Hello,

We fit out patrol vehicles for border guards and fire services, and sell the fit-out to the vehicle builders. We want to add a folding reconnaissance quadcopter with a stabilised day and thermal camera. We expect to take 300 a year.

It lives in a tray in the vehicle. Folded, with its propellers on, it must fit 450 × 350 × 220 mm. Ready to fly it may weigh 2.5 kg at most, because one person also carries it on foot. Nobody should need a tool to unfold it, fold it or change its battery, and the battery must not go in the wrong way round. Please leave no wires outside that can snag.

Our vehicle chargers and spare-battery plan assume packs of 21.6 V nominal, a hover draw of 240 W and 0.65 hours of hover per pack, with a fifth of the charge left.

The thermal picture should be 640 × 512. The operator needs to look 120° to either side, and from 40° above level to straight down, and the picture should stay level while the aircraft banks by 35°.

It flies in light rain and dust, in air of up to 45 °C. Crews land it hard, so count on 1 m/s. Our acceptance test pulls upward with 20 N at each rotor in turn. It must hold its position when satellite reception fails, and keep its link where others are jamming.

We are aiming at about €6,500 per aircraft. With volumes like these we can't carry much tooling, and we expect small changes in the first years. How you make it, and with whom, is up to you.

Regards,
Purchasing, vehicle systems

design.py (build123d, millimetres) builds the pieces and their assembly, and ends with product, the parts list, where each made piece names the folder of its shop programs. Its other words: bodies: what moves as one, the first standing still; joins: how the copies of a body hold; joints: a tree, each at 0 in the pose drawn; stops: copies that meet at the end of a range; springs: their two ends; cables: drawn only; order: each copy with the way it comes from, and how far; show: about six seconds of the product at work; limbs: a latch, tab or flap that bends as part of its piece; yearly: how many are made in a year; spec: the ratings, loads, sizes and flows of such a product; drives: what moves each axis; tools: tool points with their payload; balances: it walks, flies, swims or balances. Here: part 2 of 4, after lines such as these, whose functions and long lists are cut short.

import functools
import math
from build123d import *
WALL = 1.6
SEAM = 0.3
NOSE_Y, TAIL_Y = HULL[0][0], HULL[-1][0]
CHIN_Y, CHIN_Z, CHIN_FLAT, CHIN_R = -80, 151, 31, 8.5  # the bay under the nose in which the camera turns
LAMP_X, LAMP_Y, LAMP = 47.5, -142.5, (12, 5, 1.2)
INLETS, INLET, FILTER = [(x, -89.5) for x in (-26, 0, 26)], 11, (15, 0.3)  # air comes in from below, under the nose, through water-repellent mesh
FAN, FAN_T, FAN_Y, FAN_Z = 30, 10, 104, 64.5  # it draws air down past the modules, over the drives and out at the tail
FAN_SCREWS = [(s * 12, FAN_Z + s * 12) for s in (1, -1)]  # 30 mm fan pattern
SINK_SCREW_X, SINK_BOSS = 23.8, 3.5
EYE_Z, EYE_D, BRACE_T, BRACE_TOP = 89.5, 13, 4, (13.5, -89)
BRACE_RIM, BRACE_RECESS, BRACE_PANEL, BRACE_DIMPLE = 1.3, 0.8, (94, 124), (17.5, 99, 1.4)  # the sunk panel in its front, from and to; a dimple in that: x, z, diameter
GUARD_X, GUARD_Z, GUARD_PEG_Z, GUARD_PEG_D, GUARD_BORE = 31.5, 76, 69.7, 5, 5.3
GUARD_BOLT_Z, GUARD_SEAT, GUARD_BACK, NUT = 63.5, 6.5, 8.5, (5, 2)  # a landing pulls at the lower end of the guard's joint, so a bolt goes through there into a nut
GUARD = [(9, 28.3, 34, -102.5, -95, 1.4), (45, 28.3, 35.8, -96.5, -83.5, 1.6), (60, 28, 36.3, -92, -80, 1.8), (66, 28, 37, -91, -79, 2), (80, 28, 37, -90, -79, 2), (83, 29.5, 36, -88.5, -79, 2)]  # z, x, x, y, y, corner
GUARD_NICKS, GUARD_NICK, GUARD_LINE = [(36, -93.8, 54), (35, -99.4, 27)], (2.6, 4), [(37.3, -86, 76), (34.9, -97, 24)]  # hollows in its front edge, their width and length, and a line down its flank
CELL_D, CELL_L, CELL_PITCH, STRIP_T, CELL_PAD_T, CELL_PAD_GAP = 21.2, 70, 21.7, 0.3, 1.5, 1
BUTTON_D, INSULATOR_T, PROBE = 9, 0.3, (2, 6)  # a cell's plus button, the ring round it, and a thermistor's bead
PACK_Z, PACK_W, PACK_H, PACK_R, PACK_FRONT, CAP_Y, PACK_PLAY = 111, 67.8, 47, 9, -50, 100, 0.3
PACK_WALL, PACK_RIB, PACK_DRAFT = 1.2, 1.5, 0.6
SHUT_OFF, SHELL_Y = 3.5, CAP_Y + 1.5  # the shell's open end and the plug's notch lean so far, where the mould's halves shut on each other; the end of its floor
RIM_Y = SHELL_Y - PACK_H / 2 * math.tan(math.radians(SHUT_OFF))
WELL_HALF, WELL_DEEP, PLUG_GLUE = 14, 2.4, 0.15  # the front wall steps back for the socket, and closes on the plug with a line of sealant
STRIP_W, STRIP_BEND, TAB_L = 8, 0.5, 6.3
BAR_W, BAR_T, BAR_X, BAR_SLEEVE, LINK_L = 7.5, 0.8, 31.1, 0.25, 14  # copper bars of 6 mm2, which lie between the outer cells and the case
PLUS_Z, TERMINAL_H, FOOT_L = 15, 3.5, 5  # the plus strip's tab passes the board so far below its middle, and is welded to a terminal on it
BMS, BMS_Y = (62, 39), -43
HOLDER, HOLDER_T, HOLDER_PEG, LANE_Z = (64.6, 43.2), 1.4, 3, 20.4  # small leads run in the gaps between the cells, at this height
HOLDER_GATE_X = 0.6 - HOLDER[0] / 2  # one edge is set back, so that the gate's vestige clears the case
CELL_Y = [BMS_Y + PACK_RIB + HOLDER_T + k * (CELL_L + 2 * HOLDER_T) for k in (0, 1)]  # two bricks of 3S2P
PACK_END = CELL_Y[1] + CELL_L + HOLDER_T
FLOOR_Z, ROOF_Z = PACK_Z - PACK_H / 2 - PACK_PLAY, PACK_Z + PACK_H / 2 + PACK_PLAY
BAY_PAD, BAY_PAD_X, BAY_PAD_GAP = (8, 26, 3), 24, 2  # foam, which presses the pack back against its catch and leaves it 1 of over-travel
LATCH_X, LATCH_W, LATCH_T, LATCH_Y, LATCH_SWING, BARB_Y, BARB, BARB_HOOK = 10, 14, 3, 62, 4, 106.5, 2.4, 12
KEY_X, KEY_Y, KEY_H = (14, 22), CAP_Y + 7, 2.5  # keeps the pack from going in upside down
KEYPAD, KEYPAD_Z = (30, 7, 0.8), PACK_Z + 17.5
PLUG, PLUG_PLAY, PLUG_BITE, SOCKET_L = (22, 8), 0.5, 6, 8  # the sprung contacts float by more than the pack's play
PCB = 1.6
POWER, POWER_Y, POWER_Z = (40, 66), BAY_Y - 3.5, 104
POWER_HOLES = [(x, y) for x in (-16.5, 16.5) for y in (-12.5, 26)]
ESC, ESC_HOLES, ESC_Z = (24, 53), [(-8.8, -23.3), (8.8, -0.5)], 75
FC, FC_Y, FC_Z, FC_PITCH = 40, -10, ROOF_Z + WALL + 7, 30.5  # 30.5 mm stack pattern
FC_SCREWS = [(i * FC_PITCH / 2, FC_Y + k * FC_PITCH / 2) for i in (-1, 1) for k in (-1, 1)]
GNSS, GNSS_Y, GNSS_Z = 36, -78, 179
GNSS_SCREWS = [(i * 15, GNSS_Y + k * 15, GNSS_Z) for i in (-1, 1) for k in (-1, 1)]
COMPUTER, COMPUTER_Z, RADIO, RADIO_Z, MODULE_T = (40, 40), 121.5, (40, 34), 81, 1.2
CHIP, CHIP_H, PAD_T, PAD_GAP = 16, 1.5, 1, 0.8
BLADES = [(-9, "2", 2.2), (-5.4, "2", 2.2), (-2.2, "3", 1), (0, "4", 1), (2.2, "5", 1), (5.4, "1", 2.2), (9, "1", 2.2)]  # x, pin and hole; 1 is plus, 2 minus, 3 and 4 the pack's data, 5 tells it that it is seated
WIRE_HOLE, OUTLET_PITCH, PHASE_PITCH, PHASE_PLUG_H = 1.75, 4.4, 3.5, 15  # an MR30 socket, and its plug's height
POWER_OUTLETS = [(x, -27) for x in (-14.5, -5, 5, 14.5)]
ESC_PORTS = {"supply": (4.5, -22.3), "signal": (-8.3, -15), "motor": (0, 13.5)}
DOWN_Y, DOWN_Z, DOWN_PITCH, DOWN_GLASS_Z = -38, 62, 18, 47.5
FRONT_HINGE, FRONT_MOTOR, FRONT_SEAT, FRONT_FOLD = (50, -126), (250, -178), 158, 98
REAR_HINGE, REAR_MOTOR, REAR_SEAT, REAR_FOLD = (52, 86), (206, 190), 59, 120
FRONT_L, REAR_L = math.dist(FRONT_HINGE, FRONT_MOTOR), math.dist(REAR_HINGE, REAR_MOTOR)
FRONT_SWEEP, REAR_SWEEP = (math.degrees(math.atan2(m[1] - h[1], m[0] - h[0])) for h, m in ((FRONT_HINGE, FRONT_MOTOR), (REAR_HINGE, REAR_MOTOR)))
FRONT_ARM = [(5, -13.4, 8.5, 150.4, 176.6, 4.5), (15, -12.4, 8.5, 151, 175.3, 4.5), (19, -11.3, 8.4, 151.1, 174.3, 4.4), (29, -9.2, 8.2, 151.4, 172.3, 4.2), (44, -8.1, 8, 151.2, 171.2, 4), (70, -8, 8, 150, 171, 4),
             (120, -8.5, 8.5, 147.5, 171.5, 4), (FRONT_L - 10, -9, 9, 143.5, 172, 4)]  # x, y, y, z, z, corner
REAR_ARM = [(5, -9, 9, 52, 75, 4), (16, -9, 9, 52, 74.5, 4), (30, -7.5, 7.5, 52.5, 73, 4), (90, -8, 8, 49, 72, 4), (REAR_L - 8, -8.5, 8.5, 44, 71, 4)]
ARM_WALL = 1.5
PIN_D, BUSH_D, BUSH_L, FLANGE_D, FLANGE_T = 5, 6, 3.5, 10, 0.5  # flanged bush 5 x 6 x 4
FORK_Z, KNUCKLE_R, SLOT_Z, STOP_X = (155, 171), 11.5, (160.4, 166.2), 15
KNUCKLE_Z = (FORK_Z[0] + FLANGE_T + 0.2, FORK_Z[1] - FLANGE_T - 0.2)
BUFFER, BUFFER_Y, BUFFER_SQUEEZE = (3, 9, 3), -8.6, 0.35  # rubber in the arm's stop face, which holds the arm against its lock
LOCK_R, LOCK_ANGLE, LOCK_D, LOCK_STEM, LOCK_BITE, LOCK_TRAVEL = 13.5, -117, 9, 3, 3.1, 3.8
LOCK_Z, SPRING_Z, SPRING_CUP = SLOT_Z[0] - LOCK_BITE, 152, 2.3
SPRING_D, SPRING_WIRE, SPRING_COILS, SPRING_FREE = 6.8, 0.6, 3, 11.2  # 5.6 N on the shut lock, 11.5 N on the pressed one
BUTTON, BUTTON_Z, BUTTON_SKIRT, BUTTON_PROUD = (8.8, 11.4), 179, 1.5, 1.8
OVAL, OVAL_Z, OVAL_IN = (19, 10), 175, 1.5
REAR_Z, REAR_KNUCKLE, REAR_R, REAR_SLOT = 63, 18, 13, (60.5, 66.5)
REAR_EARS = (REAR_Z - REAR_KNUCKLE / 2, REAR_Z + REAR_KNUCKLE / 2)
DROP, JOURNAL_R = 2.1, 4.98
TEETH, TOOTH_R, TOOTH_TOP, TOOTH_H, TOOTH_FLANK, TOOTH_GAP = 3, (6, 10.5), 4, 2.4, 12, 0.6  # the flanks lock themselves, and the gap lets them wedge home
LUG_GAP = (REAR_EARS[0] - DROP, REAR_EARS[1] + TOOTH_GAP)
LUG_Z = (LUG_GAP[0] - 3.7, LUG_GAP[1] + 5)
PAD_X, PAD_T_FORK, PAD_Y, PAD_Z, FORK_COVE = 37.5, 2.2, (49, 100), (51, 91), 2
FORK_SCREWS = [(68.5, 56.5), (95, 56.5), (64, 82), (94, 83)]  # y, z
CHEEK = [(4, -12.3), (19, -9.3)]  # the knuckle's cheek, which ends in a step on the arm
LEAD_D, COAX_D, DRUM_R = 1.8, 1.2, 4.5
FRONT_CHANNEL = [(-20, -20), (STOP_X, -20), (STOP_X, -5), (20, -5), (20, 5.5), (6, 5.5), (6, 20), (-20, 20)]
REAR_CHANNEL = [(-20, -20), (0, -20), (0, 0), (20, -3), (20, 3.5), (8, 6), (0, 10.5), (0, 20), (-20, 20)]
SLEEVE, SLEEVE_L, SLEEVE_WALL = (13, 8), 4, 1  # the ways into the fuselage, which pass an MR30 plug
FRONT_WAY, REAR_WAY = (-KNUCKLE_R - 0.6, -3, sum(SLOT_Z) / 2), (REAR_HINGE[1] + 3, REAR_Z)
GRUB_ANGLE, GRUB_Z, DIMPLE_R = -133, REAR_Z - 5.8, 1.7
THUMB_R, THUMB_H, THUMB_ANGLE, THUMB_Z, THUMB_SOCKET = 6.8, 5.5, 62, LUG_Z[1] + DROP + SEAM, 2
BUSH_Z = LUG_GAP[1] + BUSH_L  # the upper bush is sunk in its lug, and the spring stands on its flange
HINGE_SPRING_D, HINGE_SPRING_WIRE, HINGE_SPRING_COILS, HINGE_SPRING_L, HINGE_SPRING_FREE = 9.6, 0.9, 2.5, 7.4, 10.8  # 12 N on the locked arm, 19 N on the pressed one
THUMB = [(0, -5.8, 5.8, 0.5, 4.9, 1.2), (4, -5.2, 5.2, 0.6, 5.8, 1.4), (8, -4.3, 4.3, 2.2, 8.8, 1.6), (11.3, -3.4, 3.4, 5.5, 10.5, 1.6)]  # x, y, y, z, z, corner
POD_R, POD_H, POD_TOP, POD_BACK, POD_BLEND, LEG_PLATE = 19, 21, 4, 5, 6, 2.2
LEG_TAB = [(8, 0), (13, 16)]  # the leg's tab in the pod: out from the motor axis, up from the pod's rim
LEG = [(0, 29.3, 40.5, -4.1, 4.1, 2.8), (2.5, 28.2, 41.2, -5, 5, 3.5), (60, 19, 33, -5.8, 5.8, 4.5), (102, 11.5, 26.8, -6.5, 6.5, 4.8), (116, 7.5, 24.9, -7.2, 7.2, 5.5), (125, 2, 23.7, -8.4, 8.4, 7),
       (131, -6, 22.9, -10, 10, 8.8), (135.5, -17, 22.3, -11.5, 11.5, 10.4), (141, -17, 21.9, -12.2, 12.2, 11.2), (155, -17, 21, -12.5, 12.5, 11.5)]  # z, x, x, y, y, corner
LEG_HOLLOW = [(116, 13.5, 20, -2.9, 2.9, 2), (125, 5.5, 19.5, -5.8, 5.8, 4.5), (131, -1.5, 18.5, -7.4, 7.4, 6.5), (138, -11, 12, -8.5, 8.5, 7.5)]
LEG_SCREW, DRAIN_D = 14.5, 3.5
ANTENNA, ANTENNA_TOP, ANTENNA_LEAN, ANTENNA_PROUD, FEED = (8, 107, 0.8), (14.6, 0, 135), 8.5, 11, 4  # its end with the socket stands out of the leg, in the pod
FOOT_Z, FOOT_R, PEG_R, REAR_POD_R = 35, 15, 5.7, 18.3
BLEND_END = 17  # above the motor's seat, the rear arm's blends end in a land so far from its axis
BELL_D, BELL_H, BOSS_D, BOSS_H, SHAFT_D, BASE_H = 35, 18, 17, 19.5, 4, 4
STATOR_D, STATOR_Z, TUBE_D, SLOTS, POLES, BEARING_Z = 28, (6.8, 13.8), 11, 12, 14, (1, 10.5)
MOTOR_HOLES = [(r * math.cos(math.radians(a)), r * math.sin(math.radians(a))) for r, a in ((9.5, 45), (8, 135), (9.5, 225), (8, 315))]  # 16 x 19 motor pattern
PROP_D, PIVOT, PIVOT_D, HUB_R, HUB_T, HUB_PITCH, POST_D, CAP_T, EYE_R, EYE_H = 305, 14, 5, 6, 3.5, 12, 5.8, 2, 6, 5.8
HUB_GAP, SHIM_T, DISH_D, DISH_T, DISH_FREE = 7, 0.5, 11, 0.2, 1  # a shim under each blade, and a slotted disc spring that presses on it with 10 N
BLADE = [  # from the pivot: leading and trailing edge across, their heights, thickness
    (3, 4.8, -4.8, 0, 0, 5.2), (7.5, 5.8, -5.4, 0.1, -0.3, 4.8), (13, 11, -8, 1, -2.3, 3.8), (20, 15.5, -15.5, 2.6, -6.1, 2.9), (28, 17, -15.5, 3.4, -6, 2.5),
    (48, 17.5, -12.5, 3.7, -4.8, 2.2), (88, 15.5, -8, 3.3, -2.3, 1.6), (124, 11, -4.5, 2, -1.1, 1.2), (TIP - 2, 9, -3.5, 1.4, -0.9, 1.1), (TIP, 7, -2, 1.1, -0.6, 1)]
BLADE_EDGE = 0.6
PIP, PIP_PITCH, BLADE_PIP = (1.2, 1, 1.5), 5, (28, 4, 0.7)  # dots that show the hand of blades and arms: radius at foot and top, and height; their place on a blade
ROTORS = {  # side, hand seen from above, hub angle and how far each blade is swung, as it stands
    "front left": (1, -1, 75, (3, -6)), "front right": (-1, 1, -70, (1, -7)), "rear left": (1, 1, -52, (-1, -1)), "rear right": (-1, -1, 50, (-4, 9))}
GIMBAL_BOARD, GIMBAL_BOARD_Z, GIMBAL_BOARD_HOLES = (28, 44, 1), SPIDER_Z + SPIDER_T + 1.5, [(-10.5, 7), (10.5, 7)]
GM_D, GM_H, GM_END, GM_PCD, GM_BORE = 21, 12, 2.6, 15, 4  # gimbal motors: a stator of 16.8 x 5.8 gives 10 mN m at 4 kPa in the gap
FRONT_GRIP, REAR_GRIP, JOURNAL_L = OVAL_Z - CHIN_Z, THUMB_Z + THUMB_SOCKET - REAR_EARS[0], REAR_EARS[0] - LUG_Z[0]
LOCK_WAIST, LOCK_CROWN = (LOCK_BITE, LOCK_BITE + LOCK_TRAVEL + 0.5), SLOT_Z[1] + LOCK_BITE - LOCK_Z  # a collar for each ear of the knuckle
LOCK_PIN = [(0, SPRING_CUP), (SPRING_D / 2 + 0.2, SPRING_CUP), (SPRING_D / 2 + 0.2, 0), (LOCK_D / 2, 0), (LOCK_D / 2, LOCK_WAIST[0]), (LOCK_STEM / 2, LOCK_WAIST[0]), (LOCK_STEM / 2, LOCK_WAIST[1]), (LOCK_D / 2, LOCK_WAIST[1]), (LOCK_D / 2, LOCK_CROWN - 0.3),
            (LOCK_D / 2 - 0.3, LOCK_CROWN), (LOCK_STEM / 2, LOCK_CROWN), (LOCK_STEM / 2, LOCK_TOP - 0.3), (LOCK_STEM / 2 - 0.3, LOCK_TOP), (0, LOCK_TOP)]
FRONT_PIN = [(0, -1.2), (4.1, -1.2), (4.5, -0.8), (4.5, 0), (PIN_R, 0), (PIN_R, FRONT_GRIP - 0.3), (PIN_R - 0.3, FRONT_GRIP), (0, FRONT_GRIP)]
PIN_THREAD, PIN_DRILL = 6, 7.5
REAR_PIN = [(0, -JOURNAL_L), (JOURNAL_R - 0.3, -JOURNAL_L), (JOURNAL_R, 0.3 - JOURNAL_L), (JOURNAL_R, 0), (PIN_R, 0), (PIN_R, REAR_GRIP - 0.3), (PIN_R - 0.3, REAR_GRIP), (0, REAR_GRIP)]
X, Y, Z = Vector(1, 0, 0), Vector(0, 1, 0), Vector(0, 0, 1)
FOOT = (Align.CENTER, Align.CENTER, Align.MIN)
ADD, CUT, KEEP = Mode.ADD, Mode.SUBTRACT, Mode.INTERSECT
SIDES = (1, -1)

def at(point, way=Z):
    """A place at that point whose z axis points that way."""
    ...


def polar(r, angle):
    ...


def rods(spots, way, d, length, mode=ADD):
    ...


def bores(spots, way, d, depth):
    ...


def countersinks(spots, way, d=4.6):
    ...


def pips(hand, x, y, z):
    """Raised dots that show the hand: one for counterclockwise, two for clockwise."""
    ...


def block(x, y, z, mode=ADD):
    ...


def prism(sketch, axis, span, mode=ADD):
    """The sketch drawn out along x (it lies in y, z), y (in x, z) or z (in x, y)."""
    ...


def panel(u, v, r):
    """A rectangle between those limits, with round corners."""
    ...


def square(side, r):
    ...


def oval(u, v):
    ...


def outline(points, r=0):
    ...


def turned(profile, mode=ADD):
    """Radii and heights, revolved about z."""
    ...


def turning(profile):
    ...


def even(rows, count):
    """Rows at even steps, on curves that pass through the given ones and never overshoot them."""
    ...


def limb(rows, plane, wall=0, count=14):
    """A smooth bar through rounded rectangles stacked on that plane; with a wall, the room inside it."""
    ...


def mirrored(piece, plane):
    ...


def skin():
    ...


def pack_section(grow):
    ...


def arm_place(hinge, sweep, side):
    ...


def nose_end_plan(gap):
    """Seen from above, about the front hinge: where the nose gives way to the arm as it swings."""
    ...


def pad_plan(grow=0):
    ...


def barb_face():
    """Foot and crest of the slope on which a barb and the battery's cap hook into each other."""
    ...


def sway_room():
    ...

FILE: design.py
def make_brace_right():
    x, (top, reach) = -SINK_SCREW_X, BRACE_TOP
    plan, front, (u, z, d) = outline([(x - 4, EYE_Z + 4), (x + 5, EYE_Z - 3), (-14.5, 100), (-top + 3.5, 121), (-top + 3.5, CHIN_Z), (-top - 4, CHIN_Z), (-top - 4, 122), (-22, 102)]), CHIN_Y - BRACE_T, BRACE_DIMPLE
    sunk = offset(plan, -BRACE_RIM) & panel((-40, 0), BRACE_PANEL, 1)
    with BuildPart() as p:
        prism(plan, "y", (CHIN_Y - 25, CHIN_Y))
        prism(outline([(CHIN_Y, 70), (CHIN_Y - BRACE_T, 70), (CHIN_Y - BRACE_T, 126), (reach - 4, CHIN_Z - 7), (reach - 4, CHIN_Z), (CHIN_Y, CHIN_Z)]), "x", (-40, 0), KEEP)
        prism(sunk, "y", (front, front + BRACE_RECESS), CUT)
        bores([(-u, front, z)], Y, d, 2 * BRACE_RECESS)
        rods([(x, CHIN_Y, EYE_Z)], -Y, EYE_D, BRACE_T + 1)
        bores([(x, CHIN_Y - 2, EYE_Z)], -Y, EYE_D - 3.5, 10)
        bores([(x, CHIN_Y, EYE_Z)], -Y, 2.4, 3)
        bores([(-top, reach, CHIN_Z)], -Z, 1.75, 6.5)
    return p.part


def make_brace_left():
    return mirrored(make_brace_right(), Plane.YZ)


def make_guard_left():
    blade, sway = limb(GUARD, Plane.XY), sway_room()
    with BuildPart() as p:
        add(blade)
        add(sway, mode=CUT)
        block((20, 40), (CHIN_Y, 0), (0, 100), CUT)
        bores([(x, y, z - GUARD_NICK[1] / 2) for x, y, z in GUARD_NICKS], Z, *GUARD_NICK)
        bores(GUARD_LINE[:1], Vector(GUARD_LINE[1]) - Vector(GUARD_LINE[0]), 0.8, math.dist(*GUARD_LINE))
        rods([(GUARD_X, CHIN_Y, GUARD_PEG_Z)], Y, GUARD_PEG_D, 3)
        bores([(GUARD_X, CHIN_Y, z) for z in (GUARD_Z, GUARD_BOLT_Z)], -Y, 2.9, 20)
        bores([(GUARD_X, CHIN_Y - 4, GUARD_Z), (GUARD_X, CHIN_Y - GUARD_SEAT, GUARD_BOLT_Z)], -Y, GUARD_BORE, 20)
    return p.part


def make_guard_right():
    return mirrored(make_guard_left(), Plane.YZ)


# ---------------------------------------------------------------- battery
def drafted(x, y, z0, z1, mode=ADD, draft=PACK_DRAFT):
    """A block with those limits at z0, which narrows toward z1."""
    extrude(Plane.XY.offset(z0) * outline([(x[0], y[0]), (x[1], y[0]), (x[1], y[1]), (x[0], y[1])]), abs(z1 - z0), dir=Z * (z1 - z0), taper=draft, mode=mode)


def trough(wall, back, deep):
    with BuildPart(mode=Mode.PRIVATE) as p:
        drafted((wall - PACK_W / 2, PACK_W / 2 - wall), (PACK_FRONT + wall, back), 0, -deep)
        fillet(p.faces().sort_by(Axis.Z)[0].edges().filter_by(Axis.Y), PACK_R - wall)
        fillet(p.faces().sort_by(Axis.Y)[0].edges().sort_by(Axis.Z)[:-1], 1.8 - wall)
        drafted((-WELL_HALF - wall, WELL_HALF + wall), (PACK_FRONT - 2, PACK_FRONT + WELL_DEEP + wall), -PACK_H / 2 - 1, 1, CUT)
    return p.part


def battery_envelope():
    return trough(0, SHELL_Y + 2, PACK_H / 2)


def past_shell(half, length):
    """What lies behind the shell's leaning end, from its rim down to its floor."""
    with BuildPart(mode=Mode.PRIVATE) as p:
        prism(outline([(RIM_Y, 0), (SHELL_Y, -PACK_H / 2), (SHELL_Y + length, -PACK_H / 2), (SHELL_Y + length, 0)]), "x", (-half, half))
    return p.part


def plug_notch():
    deep = PLUG[1] / 2 + PLUG_GLUE
    half = PLUG[0] / 2 + PLUG_GLUE + deep * math.tan(math.radians(SHUT_OFF))
    with BuildPart(mode=Mode.PRIVATE) as p:
        drafted((-half, half), (PACK_FRONT, BMS_Y - PCB), 0, -deep, draft=SHUT_OFF)
    return p.part


def make_battery_shell():
    """The lower half of the pack's case; the upper one is the same piece, turned over."""
    floor = -CELL_PITCH
    with BuildPart() as p:
        add(battery_envelope())
        add(trough(PACK_WALL, CAP_Y + 9, -floor), mode=CUT)
        add([plug_notch(), past_shell(PACK_W, 5)], mode=CUT)
        for span in ((-30, -14), (-7.7, 7.7), (14, 30)):  # the front holder stands against these, and the small leads pass between them
            drafted(span, (BMS_Y, BMS_Y + PACK_RIB), floor - 0.2, floor + 3.2)
        for s in SIDES:
            for y in (BMS_Y - PCB - PACK_RIB, BMS_Y):
                drafted(sorted((s * (BMS[0] / 2 - 2), s * 40)), (y, y + PACK_RIB), floor - 0.2, -8)  # the board slides in between these
            drafted((s * 6 - PACK_RIB / 2, s * 6 + PACK_RIB / 2), (BMS_Y - PCB, BMS_Y + 1), floor - 0.2, -BMS[1] / 2)
        add(battery_envelope(), mode=KEEP)
    return p.part


def keypad_plan(grow=0):
    return panel((-KEYPAD[0] / 2 - grow, KEYPAD[0] / 2 + grow), (-KEYPAD[1] / 2 - grow, KEYPAD[1] / 2 + grow), 2 + grow)


def make_keypad():
    """The power key, and four lamps that show the charge."""
    with BuildPart() as p:
        prism(keypad_plan(), "z", (0, KEYPAD[2]))
        rods([(-10, 0, KEYPAD[2])], Z, 6, 0.5)
        rods([(4 * k - 1, 0, KEYPAD[2]) for k in range(4)], Z, 2, 0.2)
    return p.part


def make_battery_cap():
    with BuildPart() as seat:
        prism(pack_section(0.05) + panel((PACK_R / 2 - PACK_W / 2, PACK_W / 2 - PACK_R / 2), (FLOOR_Z - 2, ROOF_Z + 2), 1), "y", (CAP_Y, SHELL_Y))
        block((-PACK_W / 2 - 0.05, PACK_W / 2 + 0.05), (CAP_Y, SHELL_Y), (PACK_Z, ROOF_Z))  # the upper shell goes on last, from above
        prism(outline([(RIM_Y, PACK_Z), *((SHELL_Y, PACK_Z + s * PACK_H / 2) for s in SIDES)]), "x", (-45, 45), CUT)  # a wedge fills the notch between the shells' ends
    with BuildPart() as p:
        block((-45, 45), (CAP_Y + 0.2, 120), (FLOOR_Z + PACK_PLAY, ROOF_Z - PACK_PLAY))
        add(skin(), mode=KEEP)
        add(seat.part, mode=CUT)
        prism(pack_section(-1.5), "y", (CAP_Y, PACK_END + CELL_PAD_GAP), CUT)
        prism(panel((-28, 28), (PACK_Z + 15.5, PACK_Z + 20), 2), "y", (CAP_Y, TAIL_Y - 3), CUT)
        for s in SIDES:
            prism(panel((s * 20, s * 28), (PACK_Z - 20, PACK_Z - 15.5), 2), "y", (CAP_Y, TAIL_Y - 3), CUT)
            # a barb hooks in here, and a finger reaches it
            prism(outline([*barb_face(), (BARB_Y, PACK_Z - 8), (120, PACK_Z - 8), (120, FLOOR_Z - 1)]), "x", (s * LATCH_X - LATCH_W / 2 - 1, s * LATCH_X + LATCH_W / 2 + 1), CUT)
        block(KEY_X, (SHELL_Y, KEY_Y), (ROOF_Z - PACK_PLAY, ROOF_Z + KEY_H))
        prism(panel((-16, 16), (PACK_Z - 12, PACK_Z + 12), 4), "y", (BARB_Y, 120), CUT)  # finger grip
        block((-16, 16), (TAIL_Y - 1.6, TAIL_Y), (PACK_Z + 6, PACK_Z + 12.5))
        prism(Pos(0, KEYPAD_Z) * keypad_plan(0.2), "y", (TAIL_Y - KEYPAD[2], 120), CUT)
        prism(Pos(CELL_PITCH / 2 - 2, KEYPAD_Z) * oval(10, 3.2), "y", (CAP_Y, TAIL_Y), CUT)  # passes the keypad's plug
    return p.part


def make_cell():
    r, shoulder = CELL_D / 2, CELL_L - INSULATOR_T
    return turning([(0, 0), (r - 0.5, 0), (r, 0.5), (r, shoulder - 0.5), (r - 0.5, shoulder), (BUTTON_D / 2, shoulder), (BUTTON_D / 2, CELL_L), (0, CELL_L)])


def make_cell_holder():
    """It caps one end of a welded brick: its pegs part the cells, and its plate covers the strips."""
    (w, h), half = HOLDER, CELL_PITCH / 2
    with BuildSketch() as plate:
        RectangleRounded(w, h, PACK_R - PACK_WALL)
        # ways for bars, tabs and leads: a bay on each side, a slot for the plus tab, and a notch at each gap between the cells
        bay = BAR_W / 2 + 0.75
        add(outline([(CELL_PITCH - 5, -bay), (w, -bay), (w, bay), (CELL_PITCH - 5, bay)]) + panel((-w, -CELL_PITCH - 5.3), (-bay, bay), 1.5), mode=CUT)
        add(outline([(-w, -h), (HOLDER_GATE_X, -h), (HOLDER_GATE_X, h), (-w, h)]), mode=CUT)
        add(tab_slot(0.7), mode=CUT)
        for s, k in ((s, k) for s in SIDES for k in SIDES):
            add(panel((s * half - 2.4, s * half + 2.4), (k * (half + 2.5), k * h), 1.5), mode=CUT)
    with BuildSketch() as pegs:
        with GridLocations(CELL_PITCH, 0, 2, 1):
            Rectangle(CELL_PITCH - 10.4, CELL_PITCH - 10.4)
        with GridLocations(CELL_PITCH, h - 2.6, 2, 2):
            Rectangle(CELL_PITCH - 10.4, 2.6)
        add(plate.sketch, mode=KEEP)
        with GridLocations(CELL_PITCH, CELL_PITCH, 3, 2):
            Circle(CELL_D / 2 + 0.05, mode=CUT)
    with BuildPart() as p:
        prism(plate.sketch, "z", (-HOLDER_T, 0))
        for span in ((-CELL_PITCH - 4.3, 4.3), (CELL_PITCH - 4.3, CELL_PITCH + 4.3)):
            prism(panel(span, (-half - 4.3, half + 4.3), 1) - holder_peg(), "z", (-STRIP_T, 0), CUT)
        prism(panel((half, CELL_PITCH - 5), (-half - 5, half + 5), 1), "z", (-HOLDER_T, STRIP_T - HOLDER_T), CUT)  # a groove for the middle tap
        extrude(pegs.sketch, HOLDER_PEG, dir=Z, taper=1)
        with Locations((half, 0, -HOLDER_T), (-half, 0, -HOLDER_T)):
            Cone(3.2, 3.3, HOLDER_T + HOLDER_PEG, align=FOOT, mode=CUT)
    return p.part


def holder_peg():
    with BuildSketch(mode=Mode.PRIVATE) as s:
        with Locations((-CELL_PITCH / 2, 0)):
            Rectangle(CELL_PITCH - 9, CELL_PITCH - 9)
    return s.sketch


def tab_slot(half):
    """The way for the plus strip's tab."""
    return Pos(CELL_PITCH, PLUS_Z + STRIP_T / 2) * panel((-STRIP_W / 2 - 0.6, STRIP_W / 2 + 0.6), (-half, half), 0.5)


def angle(length, height, t, r, width):
    """Strip that runs along x from the origin, and turns up at its end."""
    prism(Pos(0, height) * elbow((length - t, t - height), (length, -height), (r, r + t)), "y", (-width / 2, width / 2))


PAIR_HALF, BAR_END = CELL_PITCH / 2 + STRIP_W / 2, CELL_Y[1] + CELL_L - 0.5
PAIR_TAB = (BAR_X - CELL_PITCH, TAB_L, STRIP_T, STRIP_BEND, BAR_W)
PLUS_STRIP = (PAIR_HALF + PLUS_Z + STRIP_T, CELL_Y[0] - BMS_Y + PCB + TERMINAL_H, STRIP_T, STRIP_BEND, STRIP_W)
PLUS_TERMINAL = (FOOT_L, TERMINAL_H, BAR_T, BAR_T, STRIP_W)
MINUS_BAR = (BAR_END - BMS_Y + PCB + BAR_T, FOOT_L + 2 * BAR_T, BAR_T, BAR_T, BAR_W)


def pair_plan():
    return panel((-STRIP_W / 2, STRIP_W / 2), (-PAIR_HALF, PAIR_HALF), 1)


def make_pair_strip():
    """It joins two cells; its tab turns round the brick's side, clear of the cans, where a bar is welded to it."""
    with BuildPart() as p:
        prism(pair_plan(), "z", (0, STRIP_T))
        angle(*PAIR_TAB)
    return p.part


def make_plus_strip():
    with BuildPart() as p:
        angle(*PLUS_STRIP)
    return p.part


def make_plus_terminal():
    with BuildPart() as p:
        angle(*PLUS_TERMINAL)
    return p.part


def make_minus_bar():
    with BuildPart() as p:
        angle(*MINUS_BAR)
    return p.part


def make_link_bar():
    with BuildPart() as p:
        prism(panel((-LINK_L / 2, LINK_L / 2), (-BAR_W / 2, BAR_W / 2), 1), "z", (0, BAR_T))
    return p.part


def make_bar_sleeve():
    span = (TAB_L + 1, BAR_END - BMS_Y - 1)
    with BuildPart() as p:
        prism(panel((-BAR_W / 2 - BAR_SLEEVE, BAR_W / 2 + BAR_SLEEVE), (-BAR_SLEEVE, BAR_T + BAR_SLEEVE), BAR_SLEEVE), "x", span)
        block(span, (-BAR_W / 2, BAR_W / 2), (0, BAR_T), CUT)
    return p.part


def make_link_strip():
    half = CELL_PITCH / 2
    with BuildPart() as p:
        prism(panel((-half - 4, half + 4), (-half - 4, half + 4), 1), "z", (0, STRIP_T))
        prism(panel((-half + 4, half - 4), (-half + 4, half - 4), 1), "z", (0, STRIP_T), CUT)
    return p.part


def make_cell_pad():
    with BuildPart() as p:
        prism(panel((-17.5, 17.5), (-14.5, 14.5), 3), "z", (0, CELL_PAD_T))
    return p.part


def make_bay_pad():
    w, h, t = BAY_PAD
    with BuildPart() as p:
        prism(panel((-w / 2, w / 2), (-h / 2, h / 2), 2), "z", (0, t))
    return p.part


def make_battery_plug():
    with BuildPart() as p:
        Box(*PLUG, BMS_Y - PCB - (POWER_Y + SOCKET_L - PLUG_BITE), align=FOOT)
        chamfer(p.faces().sort_by(Axis.Z)[-1].edges(), 0.8)
    return p.part


def make_battery_socket():
    w, h = (size + 2 * PLUG_PLAY for size in PLUG)
    with BuildPart() as p:
        Box(w + 2.4, h + 2.4, SOCKET_L, align=FOOT)
        block((-w / 2, w / 2), (-h / 2, h / 2), (0.8, SOCKET_L), CUT)
        chamfer(p.faces().sort_by(Axis.Z)[-1].inner_wires()[0].edges(), 0.8)
    return p.part


# ---------------------------------------------------------------- boards and modules
def board(size, holes, d=2.4, t=PCB, leads=()):
    with BuildPart() as p:
        prism(panel((-size[0] / 2, size[0] / 2), (-size[1] / 2, size[1] / 2), 2), "z", (0, t))
        if holes:
            bores([(x, y, 0) for x, y in holes], Z, d, t)
        for spots, drill in leads:
            bores([(x, y, 0) for x, y in spots], Z, drill, t)
    return p.part


def make_power_board():
    return board(POWER, POWER_HOLES, leads=[*(([(x, PACK_Z - POWER_Z)], drill) for x, pin, drill in BLADES), ([(x + s * OUTLET_PITCH / 2, y) for x, y in POWER_OUTLETS for s in SIDES], WIRE_HOLE)])


def make_drive_board():
    return board(ESC, ESC_HOLES, leads=[([(k * PHASE_PITCH, ESC_PORTS["motor"][1]) for k in (-1, 0, 1)], WIRE_HOLE)])

def make_battery_board():
    with BuildPart() as p:
        add(board(BMS, [], leads=[([(x, 0)], drill) for x, pin, drill in BLADES]))
        prism(Pos(0, -2 * PLUS_Z - STRIP_T) * tab_slot(0.55), "z", (0, PCB), CUT)
        prism(panel((BAR_X - BAR_T, BMS[0]), (-BAR_W / 2 - 0.75, BAR_W / 2 + 0.75), 0.5), "z", (0, PCB), CUT)  # the minus bar turns round here
    return p.part


def make_flight_controller():
    return board((FC, FC), [(x, y - FC_Y) for x, y in FC_SCREWS], 4.2)


def make_antenna():
    return board(ANTENNA, [], t=ANTENNA[2])


def make_gimbal_board():
    w, length, t = GIMBAL_BOARD
    with BuildPart() as p:
        with BuildSketch():
            Circle(w / 2)
            Rectangle(w, length - w / 2, align=(Align.CENTER, Align.MIN))
        extrude(amount=t)
        bores([(x, y, 0) for x, y in GIMBAL_BOARD_HOLES], Z, 2.2, t)
        bores([(0, 0, 0)], Z, 4.6, t)
    return p.part


def chip(x, y, z):
    """A small part, soldered flat to a board."""
    with BuildPart() as p:
        Box(x, y, z, align=FOOT)
    return p.part


def module(size):
    """A bought board with its chip below, against the heat sink, and its sockets on top."""
    with BuildPart() as p:
        add(board(size, [(i * (size[0] / 2 - 3), k * (size[1] / 2 - 3)) for i in SIDES for k in SIDES], 2.2, MODULE_T))
        block((-CHIP / 2, CHIP / 2), (-CHIP / 2, CHIP / 2), (-CHIP_H, 0))
        block((-9, 9), (-7, 7), (MODULE_T, MODULE_T + 1.4))
        for s in SIDES:
            block((-11, 11), (s * (size[1] / 2 - 5), s * (size[1] / 2 - 1)), (MODULE_T, MODULE_T + 3.5))
    return p.part


def make_computer():
    return module(COMPUTER)


def make_radio():
    return module(RADIO)


def make_thermal_pad():
    with BuildPart() as p:
        prism(panel((-CHIP / 2, CHIP / 2), (-CHIP / 2, CHIP / 2), 1), "z", (0, PAD_T))
    return p.part


def make_fan():
    """It blows toward +z."""
    with BuildPart() as p:
        prism(panel((-FAN / 2, FAN / 2), (-FAN / 2, FAN / 2), 3), "z", (-FAN_T, 0))
        bores([(0, 0, 0)], -Z, FAN - 1.6, FAN_T)
        rods([(0, 0, 0)], -Z, 15, FAN_T - 0.5)
        with Locations((0, 0, -0.6)):
            with PolarLocations(10.5, 3):
                Box(8, 1.4, 1.2)
        for k in range(7):
            with Locations(Rot(0, 0, 360 / 7 * k) * Pos(10, 0, -FAN_T / 2 - 0.5) * Rot(45, 0, 0)):
                Box(7, 6.5, 0.6)
        bores([(x, FAN_Z - z, 0) for x, z in FAN_SCREWS], -Z, 2.5, FAN_T)
    return p.part


def make_air_filter():
    with BuildPart() as p:
        prism(square(FILTER[0], 3), "z", (0, FILTER[1]))
    return p.part


def make_satellite_receiver():
    with BuildPart() as p:
        add(board((GNSS, GNSS), [(x, y - GNSS_Y) for x, y, z in GNSS_SCREWS], 2.4, MODULE_T))
        prism(panel((-12.5, 12.5), (-12.5, 12.5), 3), "z", (MODULE_T, MODULE_T + 4))
        block((-8, 8), (-6, 6), (-2.4, 0))
        block((-5, 5), (12, 17), (-4, 0))
    return p.part


def make_downward_camera():
    with BuildPart() as p:
        add(board((24, 24), [(s * DOWN_PITCH / 2, s * DOWN_PITCH / 2) for s in SIDES], 2.4, MODULE_T))
        block((-6, 6), (-6, 6), (-4, 0))
        rods([(0, 0, -4)], -Z, 12, 8.5)
        block((-7, 5), (-11, -7), (MODULE_T, MODULE_T + 2))
    return p.part


def make_lamp():
    with BuildPart() as p:
        prism(panel((-LAMP[0] / 2, LAMP[0] / 2), (-LAMP[1] / 2, LAMP[1] / 2), 1.9), "z", (-LAMP[2], 1.5))
        fillet(p.faces().sort_by(Axis.Z)[0].edges(), 0.8)
    return p.part


def make_grommet():
    with BuildPart() as p:
        turned([(1.55, -2), (3.2, -2), (3.2, 0), (2.1, 0), (2.1, PCB), (3.2, PCB), (3.2, PCB + 2), (1.55, PCB + 2)])
    return p.part


# ---------------------------------------------------------------- arms
def motor_seat(x, z):
    """The cuts that seat a motor on an arm's pod, and let its leads into the arm."""
    rods([(x, 0, z)], Z, BELL_D + 2, 20, CUT)
    bores([(x, 0, z)], -Z, 8, POD_TOP)  # clears the shaft's clip, and drains
    bores([(x - BELL_D / 2, 0, z + 2.6)], -X, 5, 6)


def drilled(arm, x, z, row, name):
    """The arm with its motor's holes, and the dots for its rotor's hand on top at that row. The holes' pattern isn't mirrored, so that every motor's leads point into its arm."""
    with BuildPart() as p:
        add(arm)
        bores([(x + u, v, z) for u, v in MOTOR_HOLES], -Z, 3.4, POD_TOP)
        pips(ROTORS[name][1], row[0], 0, row[4] - 0.9)
    return p.part


def channel(corners):
    """The leads' way through a knuckle, round the drum."""
    with BuildSketch(mode=Mode.PRIVATE) as s:
        add(outline(corners))
        Circle(DRUM_R, mode=CUT)
    return s.sketch


def shoulder(x, seat, top):
    """Seen from the side: what is taken off an arm's end, round the motor."""
    with BuildSketch(mode=Mode.PRIVATE) as s:
        add(outline([(x - 45, top + 2), (x - BELL_D / 2 - 0.5, top + 0.3), (x - BELL_D / 2 + 3.5, seat), (x + 30, seat), (x + 30, top + 30), (x - 45, top + 30)]))
        fillet([v for v in s.vertices() if x - 40 < v.X < x], 4)
    return s.sketch


def pod_plan(grow):
    with BuildSketch(mode=Mode.PRIVATE) as s:
        with Locations((-POD_BACK / 2, 0)):
            SlotCenterToCenter(POD_BACK, 2 * (POD_R + grow))
    return s.sketch


def leg_profile(gap):
    """Seen from the side, about the motor axis: what belongs to the leg and not to the pod."""
    rim, ((x0, z0), (x1, z1)) = FRONT_SEAT - POD_H, LEG_TAB
    with BuildSketch(mode=Mode.PRIVATE) as s:
        add(outline([(-40, -1), (60, -1), (60, rim + z1 - gap), (x1 + gap, rim + z1 - gap), (x0 + gap, rim + z0), (-40, rim + z0)]))
        fillet([v for v in s.vertices() if x0 - 1 < v.X < x1 + 1], 3)
    return s.sketch


@functools.cache
def front_arm():
    rim, (low, high) = FRONT_SEAT - POD_H, KNUCKLE_Z
    tube, bore = limb(FRONT_ARM, Plane.YZ, count=24), limb([*FRONT_ARM[2:-1], (FRONT_L - BELL_D / 2 - 2.6, *FRONT_ARM[-1][1:])], Plane.YZ, ARM_WALL, 20)
    with BuildPart() as p:
        add(tube)
        prism(shoulder(FRONT_L, FRONT_SEAT - 2, FRONT_ARM[-1][4]), "y", (-30, 30), CUT)
        prism(Pos(FRONT_L, 0) * pod_plan(0), "z", (rim - 5, FRONT_SEAT))
        fillet([edge for edge in p.edges(Select.NEW) if edge.center().Z < FRONT_SEAT - 1], POD_BLEND)
        prism(nose_end_plan(SEAM) + outline([(40, -25), (FRONT_L + 25, -25), (FRONT_L + 25, 25), (40, 25)]), "z", (rim, 180), KEEP)
        rods([(0, 0, low)], Z, 2 * KNUCKLE_R, high - low)
        block((0, STOP_X + 1), (-FRONT_ARM[0][2] + 2, FRONT_ARM[0][2] - 1), (low, high))
        add(bore, mode=CUT)
        # knuckle: the slot for the leads, the bushes' seat, and a notch for the lock, open and folded
        prism(channel(FRONT_CHANNEL), "z", SLOT_Z, CUT)
        bores([(0, 0, low)], Z, BUSH_D, high - low)
        bores([(*polar(LOCK_R, LOCK_ANGLE - turn), low) for turn in (0, FRONT_FOLD)], Z, LOCK_D + 0.2, LOCK_Z + LOCK_CROWN - low)
        with BuildSketch(Plane.XY.offset(low)):  # the pressed lock's lower collar runs here
            with BuildLine() as sweep:
                CenterArc((0, 0), LOCK_R, LOCK_ANGLE, -FRONT_FOLD)
            SlotArc(sweep.wire(), LOCK_D + 0.8)
        extrude(amount=LOCK_Z - low, mode=CUT)
        prism(Pos(BUFFER_Y, sum(FORK_Z) / 2) * panel((-BUFFER[0] / 2 - 0.3, BUFFER[0] / 2 + 0.3), (-BUFFER[1] / 2 - 0.5, BUFFER[1] / 2 + 0.5), 0.5), "x", (STOP_X, STOP_X + BUFFER[2] - BUFFER_SQUEEZE), CUT)
        # pod
        prism(Pos(FRONT_L, 0) * pod_plan(-WALL), "z", (rim, FRONT_SEAT - POD_TOP), CUT)
        posts = [(FRONT_L, s * LEG_SCREW, rim) for s in SIDES]
        rods(posts, Z, 7.4, POD_H - 2)
        bores(posts, Z, 3.5, 7)
        prism(Pos(FRONT_L, 0) * leg_profile(0), "y", (-30, 30), CUT)
        bores([(FRONT_L - POD_R + 3, 0, FRONT_SEAT - 7)], -X, 6, 12)  # for the antenna lead
        motor_seat(FRONT_L, FRONT_SEAT)
    return p.part


def make_front_arm_left():
    return drilled(front_arm(), FRONT_L, FRONT_SEAT, FRONT_ARM[-2], "front left")


def make_front_arm_right():
    return drilled(mirrored(front_arm(), Plane.XZ), FRONT_L, FRONT_SEAT, FRONT_ARM[-2], "front right")


def make_buffer():
    with BuildPart() as p:
        prism(panel((-BUFFER[0] / 2, BUFFER[0] / 2), (-BUFFER[1] / 2, BUFFER[1] / 2), 0.5), "z", (0, BUFFER[2]))
    return p.part


def make_leg():
    rim = FRONT_SEAT - POD_H
    shin = limb(LEG, Plane.XY, count=32)
    with BuildPart() as p:
        prism(pod_plan(0), "z", (rim - LEG_PLATE, FRONT_SEAT))
        fillet(p.faces().sort_by(Axis.Z)[0].edges(), 1.5)
        add(shin)
        prism(leg_profile(SEAM), "y", (-30, 30), KEEP)
        prism(pod_plan(-WALL), "z", (rim, FRONT_SEAT), CUT)
        # the antenna's slot and the room beside it, which drains through the sole
        with Locations(Pos(*ANTENNA_TOP) * Rot(0, -ANTENNA_LEAN, 0) * Pos(0, 0, 4)):
            Box(ANTENNA[2] + 0.2, ANTENNA[0] + 0.4, ANTENNA[1] - ANTENNA_PROUD + 4, align=(Align.CENTER, Align.CENTER, Align.MAX), mode=CUT)
            Box(9, 6.4, 118, align=(Align.CENTER, Align.CENTER, Align.MAX), mode=CUT)
            Cylinder(DRAIN_D / 2, FRONT_SEAT, align=(Align.CENTER, Align.CENTER, Align.MAX), mode=CUT)
        add(limb(LEG_HOLLOW, Plane.XY, count=8), mode=CUT)
        under = [(0, s * LEG_SCREW, rim - LEG_PLATE) for s in SIDES]
        bores(under, Z, 2.9, LEG_PLATE)
        bores(under, -Z, 5.7, 10)
        countersinks(under, Z, 5.7)
        bores([(-19.5, 0, rim)], -Z, DRAIN_D, 5)  # the pod's drain
    return p.part


def face_teeth(place, play, mode):
    """The radial dogs that lock a rear arm, open and folded."""
    lean = math.tan(math.radians(TOOTH_FLANK))
    foot, crest = TOOTH_TOP / 2 + TOOTH_H * lean, TOOTH_TOP / 2 - play * lean
    section = Plane.YZ.offset(TOOTH_R[0] - play / 2) * outline([(-foot, 0), (foot, 0), (crest, TOOTH_H + play), (-crest, TOOTH_H + play)])
    for k in range(TEETH):
        extrude(place * Pos(0, 0, REAR_EARS[1]) * Rot(0, 0, 360 / TEETH * k) * section, TOOTH_R[1] - TOOTH_R[0] + play, mode=mode)


@functools.cache
def rear_arm():
    low, high = REAR_EARS
    tube, bore = limb(REAR_ARM, Plane.YZ), limb([(REAR_R + 5, *REAR_ARM[1][1:]), *REAR_ARM[2:-1], (REAR_L - BELL_D / 2 - 2.6, *REAR_ARM[-1][1:])], Plane.YZ, ARM_WALL)
    cup = [(0, FOOT_Z), (FOOT_R, FOOT_Z), (REAR_POD_R - 1.2, FOOT_Z + 8), (REAR_POD_R, REAR_SEAT - 7), (REAR_POD_R, REAR_SEAT + 30), (0, REAR_SEAT + 30)]
    with BuildPart() as pod:
        with BuildSketch(Plane.XZ) as side:
            add(outline(cup))
            fillet([v for v in side.vertices() if FOOT_Z + 1 < v.Y < REAR_SEAT - 2], 25)
        revolve(axis=Axis.Z)
    with BuildPart() as inside:
        turned([(0, FOOT_Z), (FOOT_R - WALL, FOOT_Z), (FOOT_R - WALL, FOOT_Z + 2), (REAR_POD_R - 1.2 - WALL, FOOT_Z + 9), (REAR_POD_R - WALL, REAR_SEAT - POD_TOP), (0, REAR_SEAT - POD_TOP)])
        block((-1.2, 1.2), (-20, 20), (FOOT_Z, FOOT_Z + 9), CUT)  # bridge for the foot's screw
        bores([(0, 0, FOOT_Z)], Z, 8, 9)
    with BuildPart() as p:
        add(tube)
        add(Pos(REAR_L, 0) * pod.part)
        fillet(p.edges(Select.NEW), POD_BLEND)
        prism(shoulder(REAR_L, REAR_SEAT, REAR_ARM[-1][4]), "y", (-30, 30), CUT)
        bores([(0, 0, 40)], Z, 2 * (REAR_R + SEAM), 50)
        rods([(0, 0, low)], Z, 2 * REAR_R, REAR_KNUCKLE)
        prism(outline([(0, 0), *CHEEK, (CHEEK[1][0], 7), (0, 7)]), "z", (low, high))
        face_teeth(Location(), 0, ADD)
        add([bore, Pos(REAR_L, 0) * inside.part], mode=CUT)
        prism(channel(REAR_CHANNEL), "z", REAR_SLOT, CUT)
        bores([(0, 0, low)], Z, PIN_D, REAR_KNUCKLE)
        bores([(0, 0, GRUB_Z)], Vector(*polar(1, GRUB_ANGLE)), 3.2, REAR_R + 1)
        bores([(*polar(REAR_R + 1, GRUB_ANGLE), GRUB_Z)], Vector(*polar(-1, GRUB_ANGLE)), 4, 7)
        bores([(REAR_L, 0, FOOT_Z)], Z, 4, 7)
        motor_seat(REAR_L, REAR_SEAT)
        block((REAR_L - BLEND_END, REAR_L), (-REAR_POD_R, REAR_POD_R), (REAR_SEAT, REAR_SEAT + BELL_H), CUT)
    return p.part


def make_rear_arm_left():
    return drilled(rear_arm(), REAR_L, REAR_SEAT, REAR_ARM[-2], "rear left")


def make_rear_arm_right():
    return drilled(mirrored(rear_arm(), Plane.XZ), REAR_L, REAR_SEAT, REAR_ARM[-2], "rear right")


def make_foot():
    with BuildPart() as p:
        with BuildSketch(Plane.XZ) as side:
            add(outline([(3.1, 0), (PEG_R, 0), (PEG_R + 0.3, 15), (FOOT_R, FOOT_Z), (FOOT_R - WALL - 0.2, FOOT_Z), (4 + 1.5, 19), (4, 19), (4, FOOT_Z), (1.7, FOOT_Z), (1.7, FOOT_Z - 7), (3.1, FOOT_Z - 7)]))
            fillet([v for v in side.vertices() if v.Y == 15], 14)
            fillet([v for v in side.vertices() if v.Y == 0 and v.X > 4], 2)
        revolve(axis=Axis.Z)
        rods([(s * (FOOT_R - WALL - 1.4), 0, FOOT_Z - 3) for s in SIDES], Z, 2.4, 4.8)  # pegs that centre it in the pod
    return p.part


def make_fork_left():
    (hx, hy), half, folded = REAR_HINGE, REAR_ARM[0][2] + 0.15, REAR_SWEEP - REAR_FOLD
    swing = [(REAR_SWEEP, 0, half), (REAR_SWEEP, 30, half), (0, 60, -20), (folded, 30, -half)]
    swept = lambda *corners: outline([tuple((Pos(hx, hy) * Rot(0, 0, turn) * Pos(x, y)).position)[:2] for turn, x, y in (*swing, *corners)])
    with BuildPart() as web:
        prism(outline([(PAD_X + 0.2, hy - 22), (PAD_X + 2, hy - 22), (hx - 9.5, hy - 14), (hx - 3, hy - 10), (hx + 8, hy + 6), (hx + 5, hy + 15.8), (hx - 6, hy + 15.5), (PAD_X + 0.2, hy + 13)]), "z", LUG_Z)
        prism(panel((hy - 22.5, hy + 16), LUG_Z, 4), "x", (PAD_X, hx + 20), KEEP)
        prism(swept((folded, 0, -half)), "z", LUG_Z, CUT)  # its two faces stop the arm, open and folded
        prism(swept(*((folded, x, y - 0.1) for x, y in CHEEK[::-1])), "z", LUG_GAP, CUT)  # the cheek passes between the lugs, which keep their gussets
    with BuildPart() as barrel:
        rods([(hx, hy, LUG_Z[0])], Z, 2 * REAR_R, LUG_Z[1] - LUG_Z[0])
        fillet(barrel.edges().filter_by(GeomType.CIRCLE), 2.2)
    with BuildSketch() as cove:  # eases the notch between the upper lug and the pad
        with Locations((PAD_X + PAD_T_FORK + FORK_COVE, LUG_Z[1] + FORK_COVE)):
            Rectangle(FORK_COVE + 1, FORK_COVE + 1, align=Align.MAX)
            Circle(FORK_COVE, mode=CUT)
    with BuildPart() as p:
        prism(pad_plan(), "x", (PAD_X, PAD_X + PAD_T_FORK))
        fillet(p.faces().sort_by(Axis.X)[-1].edges(), 1.6)
        add([web.part, barrel.part])
        prism(cove.sketch, "y", (hy - 14, hy + 13))
        bores([(hx, hy, LUG_GAP[0])], Z, 2 * (REAR_R + SEAM), LUG_GAP[1] - LUG_GAP[0])
        bores([(hx, hy, LUG_GAP[1])], Z, BUSH_D, LUG_Z[1] - LUG_GAP[1])
        bores([(hx, hy, LUG_Z[0])], Z, 2 * JOURNAL_R + 0.04, LUG_GAP[0] - LUG_Z[0])
        bores([(hx, hy, BUSH_Z)], Z, FLANGE_D + 0.4, 5)
        face_teeth(arm_place(REAR_HINGE, REAR_SWEEP, 1), TOOTH_GAP, CUT)
        prism(Pos(*REAR_WAY) * panel((-SLEEVE[0] / 2, SLEEVE[0] / 2), (-SLEEVE[1] / 2, SLEEVE[1] / 2), 2.5), "x", (PAD_X, hx), CUT)  # way for the leads
        bores([(PAD_X, y, z) for y, z in FORK_SCREWS], X, 3.4, PAD_T_FORK)
        bores([(PAD_X + PAD_T_FORK, y, z) for y, z in FORK_SCREWS], X, 6.9, 30)
        countersinks([(PAD_X + PAD_T_FORK, y, z) for y, z in FORK_SCREWS], -X, 6.8)
    return p.part


def make_fork_right():
    return mirrored(make_fork_left(), Plane.YZ)


def make_thumb_piece():
    rest, roof, (inner, outer) = limb(THUMB, Plane.YZ, count=10), BUSH_Z + FLANGE_T + HINGE_SPRING_L - THUMB_Z, (HINGE_SPRING_D / 2 - HINGE_SPRING_WIRE - 0.3, HINGE_SPRING_D / 2 + 0.3)
    with BuildPart() as p:
        Cylinder(THUMB_R, THUMB_H, align=FOOT)
        fillet(p.faces().sort_by(Axis.Z)[-1].edges(), 1.4)
        add(rest)
        fillet(p.faces().sort_by(Axis.X)[-1].edges(), 0.8)
        turned([(inner, 0), (outer, 0), (outer, roof), (inner, roof)], CUT)  # the spring's seat
        bores([(0, 0, 0)], Z, PIN_D + 0.1, THUMB_SOCKET)
        bores([(0, 0, 0)], Z, 3.4, THUMB_H)
        bores([(0, 0, THUMB_H)], Z, 6.9, 10)
        countersinks([(0, 0, THUMB_H)], -Z, 6.8)
    return p.part


def make_hinge_spring():
    return ring(HINGE_SPRING_D - 2 * HINGE_SPRING_WIRE, HINGE_SPRING_D, HINGE_SPRING_L)


def make_pivot_cap_left():
    root = arm_place(FRONT_HINGE, FRONT_SWEEP, 1)
    with BuildPart() as p:
        with BuildSketch(root * Pos(-OVAL_IN, 0, OVAL_Z)):
            Ellipse(OVAL[0] / 2, OVAL[1] / 2)
        extrude(amount=15)
        add(skin(), mode=KEEP)
        with BuildSketch(root * Pos(-OVAL_IN, 0, OVAL_Z + 1.5)):
            SlotOverall(10, 6)
        extrude(amount=15, mode=CUT)
        bores([(*FRONT_HINGE, OVAL_Z)], Z, 3.4, 2)
    return p.part


def make_pivot_cap_right():
    return mirrored(make_pivot_cap_left(), Plane.YZ)


def make_lock_button_left():
    x, y, z = (arm_place(FRONT_HINGE, FRONT_SWEEP, 1) * Pos(*polar(LOCK_R, LOCK_ANGLE), BUTTON_Z)).position
    with BuildPart() as p:
        prism(Pos(x, y) * panel((-BUTTON[0] / 2, BUTTON[0] / 2), (-BUTTON[1] / 2, BUTTON[1] / 2), 1.7), "z", (z - BUTTON_SKIRT, z + 15))
        add(Pos(0, 0, BUTTON_PROUD) * skin(), mode=KEEP)
        bores([(x, y, z - BUTTON_SKIRT)], Z, LOCK_STEM + 0.1, BUTTON_SKIRT + 2.6)
    return p.part


def make_lock_button_right():
    return mirrored(make_lock_button_left(), Plane.YZ)


def make_lock_pin():
    return turning(LOCK_PIN)


def make_lock_spring():
    return ring(SPRING_D - 2 * SPRING_WIRE, SPRING_D, LOCK_Z + SPRING_CUP - SPRING_Z)


def make_front_pin():
    with BuildPart() as p:
        turned(FRONT_PIN)
        bores([(0, 0, FRONT_GRIP)], -Z, 3, PIN_THREAD)
        bores([(0, 0, FRONT_GRIP)], -Z, 2.5, PIN_DRILL)
    return p.part


def make_rear_pin():
    with BuildPart() as p:
        turned(REAR_PIN)
        bores([(0, 0, REAR_GRIP)], -Z, 3, PIN_THREAD)
        bores([(0, 0, REAR_GRIP)], -Z, 2.5, PIN_DRILL)
        with Locations(at((DIMPLE_R, 0, GRUB_Z - REAR_EARS[0]), X)):  # the set screw's tip sits in this
            Cylinder(1.55, 2, align=FOOT, mode=CUT)
            Cone(0, 1.55, 0.93, align=(Align.CENTER, Align.CENTER, Align.MAX), mode=CUT)
    return p.part


def make_bush():
    with BuildPart() as p:
        turned([(PIN_D / 2 + 0.01, FLANGE_T), (FLANGE_D / 2, FLANGE_T), (FLANGE_D / 2, 0), (BUSH_D / 2 + 0.03, 0), (BUSH_D / 2 + 0.03, -BUSH_L + 0.3), (BUSH_D / 2 - 0.2, -BUSH_L), (PIN_D / 2 + 0.01, -BUSH_L)])
    return p.part


def make_cable_grommet():
    with BuildPart() as p:
        prism(oval(*(size + 0.2 for size in SLEEVE)), "z", (0, SLEEVE_L))
        prism(oval(*(size - 2 * SLEEVE_WALL for size in SLEEVE)), "z", (0, SLEEVE_L), CUT)
    return p.part


# ---------------------------------------------------------------- motors
def make_motor_base():
    with BuildPart() as p:
        turned([(3.9, BEARING_Z[0] + 4), (4.5, BEARING_Z[0] + 4), (4.5, 0), (16, 0), (16.8, 0.8), (16.8, BASE_H), (TUBE_D / 2, BASE_H), (TUBE_D / 2, BEARING_Z[1] + 4), (4.5, BEARING_Z[1] + 4), (4.5, BEARING_Z[1]), (3.9, BEARING_Z[1])])
        bores([(x, y, 0) for x, y in MOTOR_HOLES], Z, 3, BASE_H)
        with BuildSketch():
            with PolarLocations(11.5, 4):
                SlotOverall(9, 4.5, rotation=90)
        extrude(amount=BASE_H, mode=CUT)
    return p.part


def stator_teeth(r0, r1, width):
    with BuildSketch(mode=Mode.PRIVATE) as s:
        with PolarLocations((r0 + r1) / 2, SLOTS):
            Rectangle(r1 - r0, width)
    return s.sketch


def make_motor_core():
    with BuildPart() as p:
        turned([(STATOR_D / 2 - 0.8, STATOR_Z[0]), (STATOR_D / 2, STATOR_Z[0]), (STATOR_D / 2, STATOR_Z[1]), (STATOR_D / 2 - 0.8, STATOR_Z[1])])
        with PolarLocations(STATOR_D / 2, SLOTS, 180 / SLOTS):
            Box(3, 1.4, 40, mode=CUT)
        prism(stator_teeth(6, STATOR_D / 2 - 0.6, 1.8), "z", STATOR_Z)
        rods([(0, 0, STATOR_Z[0])], Z, TUBE_D + 3, STATOR_Z[1] - STATOR_Z[0])
        bores([(0, 0, 0)], Z, TUBE_D, BELL_H)
    return p.part


def make_motor_winding():
    (low, high), r0, r1 = STATOR_Z, 8.8, STATOR_D / 2 - 1.1
    with BuildPart() as p:
        for k in range(SLOTS):
            extrude(Rot(0, 0, 360 / SLOTS * k) * (Plane.YZ.offset(r0) * panel((-2.2, 2.2), (low - 1.8, high + 2.2), 2)), r1 - r0)
        turned([(9.5, low - 2.2), (11, low - 2.2), (11, low - 1), (9.5, low - 1)])
        prism(stator_teeth(6, STATOR_D / 2, 1.8), "z", STATOR_Z, CUT)
    return p.part


def make_motor_bell():
    r = BELL_D / 2
    with BuildPart() as p:
        turned([(SHAFT_D / 2, BEARING_Z[1] + 4), (2.7, BEARING_Z[1] + 4), (2.7, 15.2), (BOSS_D / 2, 15.2), (BOSS_D / 2, 16.6), (r - 1.2, 16.6), (r - 1.2, BASE_H + 0.6), (r, BASE_H + 0.6), (r, BELL_H - 0.7), (r - 0.7, BELL_H),
                (BOSS_D / 2, BELL_H), (BOSS_D / 2, BOSS_H), (SHAFT_D / 2, BOSS_H)])
        with BuildSketch(Plane.XY.offset(16.6)) as windows:
            Circle(r - 1.8)
            Circle(BOSS_D / 2 + 0.3, mode=CUT)
            with PolarLocations(12, 6):
                Rectangle(12, 2, mode=CUT)
            fillet(windows.vertices(), 1.2)
        extrude(amount=2, mode=CUT)
        bores([(0, s * HUB_PITCH / 2, BOSS_H) for s in SIDES], -Z, 3, 4.3)
    return p.part


def make_motor_magnets():
    inner, outer = STATOR_D / 2 + 0.3, BELL_D / 2 - 1.2
    with BuildPart() as p:
        turned([(inner, STATOR_Z[0] - 0.5), (outer, STATOR_Z[0] - 0.5), (outer, STATOR_Z[1] + 0.5), (inner, STATOR_Z[1] + 0.5)])
        with PolarLocations(inner, POLES):
            Box(3, 1.2, 40, mode=CUT)
    return p.part


def make_motor_shaft():
    r, z = SHAFT_D / 2, BEARING_Z[0]
    with BuildPart() as p:
        turned([(0, -0.6), (r, -0.6), (r, z - 0.65), (1.6, z - 0.65), (1.6, z), (r, z), (r, BOSS_H + 1.7), (r - 0.3, BOSS_H + 2), (0, BOSS_H + 2)])
    return p.part


def ring(bore, d, height):
    with BuildPart() as p:
        Cylinder(d / 2, height, align=FOOT)
        bores([(0, 0, 0)], Z, bore, height)
    return p.part


# ---------------------------------------------------------------- propellers
def dog_bone(waist):
    with BuildSketch(mode=Mode.PRIVATE) as s:
        Rectangle(2 * PIVOT, waist)
        with Locations((PIVOT, 0), (-PIVOT, 0)):
            Circle(HUB_R)
        fillet([v for v in s.vertices() if abs(abs(v.Y) - waist / 2) < 0.01], 6)
    return s.sketch


def hub_plan():
    with BuildSketch(mode=Mode.PRIVATE) as s:
        Circle(BOSS_D / 2 + 1)
        with Locations((PIVOT, 0), (-PIVOT, 0)):
            Circle(HUB_R)
        fillet([v for v in s.vertices() if abs(v.Y) > 1], 4)
    return s.sketch


def make_hub():
    with BuildPart() as p:
        prism(hub_plan(), "z", (0, HUB_T))
        rods([(0, 0, HUB_T)], Z, POST_D, HUB_GAP)
        rods([(s * PIVOT, 0, HUB_T) for s in SIDES], Z, PIVOT_D, HUB_GAP)  # the blades turn on these
        chamfer(p.faces().sort_by(Axis.Z)[-3:].edges(), 0.3)
        bores([(0, 0, 0)], Z, SHAFT_D + 0.02, 2.5)  # the motor's 4 mm pilot
        bores([(0, 0, 0), (PIVOT, 0, 0), (-PIVOT, 0, 0)], Z, 2.5, HUB_T + HUB_GAP)
        bores([(0, s * HUB_PITCH / 2, 0) for s in SIDES], Z, 3.2, HUB_T)
    return p.part


def make_hub_cap():
    with BuildPart() as p:
        prism(dog_bone(8), "z", (0, CAP_T))
        bores([(k * PIVOT, 0, 0) for k in (-1, 0, 1)], Z, 2.7, CAP_T)
    return p.part


def make_blade_spring():
    bore, rim = PIVOT_D / 2 + 0.15, DISH_D / 2
    return turning([(bore, 0), (rim, DISH_FREE - DISH_T), (rim, DISH_FREE), (bore, DISH_T)])


def blade_section(x, lead, trail, z_lead, z_trail, thick):
    share = 0.5 + 0.4 * min(max((x - BLADE[0][0]) / 15, 0), 1)  # of the thickness, above the chord
    swell = [(0, 0), (0.06, 0.55), (0.18, 0.9), (0.35, 1), (0.6, 0.8), (0.82, 0.42), (1, 0)]
    upper, lower = ([Vector(x, lead + (trail - lead) * u, z_lead + (z_trail - z_lead) * u + way * (BLADE_EDGE / 2 + (thick - BLADE_EDGE) * part * h)) for u, h in swell] for way, part in ((1, share), (-1, 1 - share)))
    knots = [u for u, h in swell]
    return Wire([Edge.make_spline(upper, parameters=knots), Edge.make_line(upper[-1], lower[-1]), Edge.make_spline(lower, parameters=knots), Edge.make_line(lower[0], upper[0])])

@functools.cache
def plain_blade():
    foil = Solid.make_loft([blade_section(*row) for row in even(BLADE, 22)])
    half, bore = EYE_H / 2, PIVOT_D / 2 + 0.1
    with BuildPart() as p:
        turned([(bore, -half), (EYE_R - 0.1, -half), (EYE_R, 0), (EYE_R - 0.1, half), (bore, half)])
        add(foil)
    return p.part


def make_blade_ccw():
    with BuildPart() as p:
        add(plain_blade())
        pips(1, *BLADE_PIP)
    return p.part


def make_blade_cw():
    x, y, z = BLADE_PIP
    with BuildPart() as p:
        add(mirrored(plain_blade(), Plane.XZ))
        pips(-1, x, -y, z)
    return p.part


# ---------------------------------------------------------------- gimbal
GM_SCREWS = [polar(GM_PCD / 2, a) for a in (30, 150, 270)]
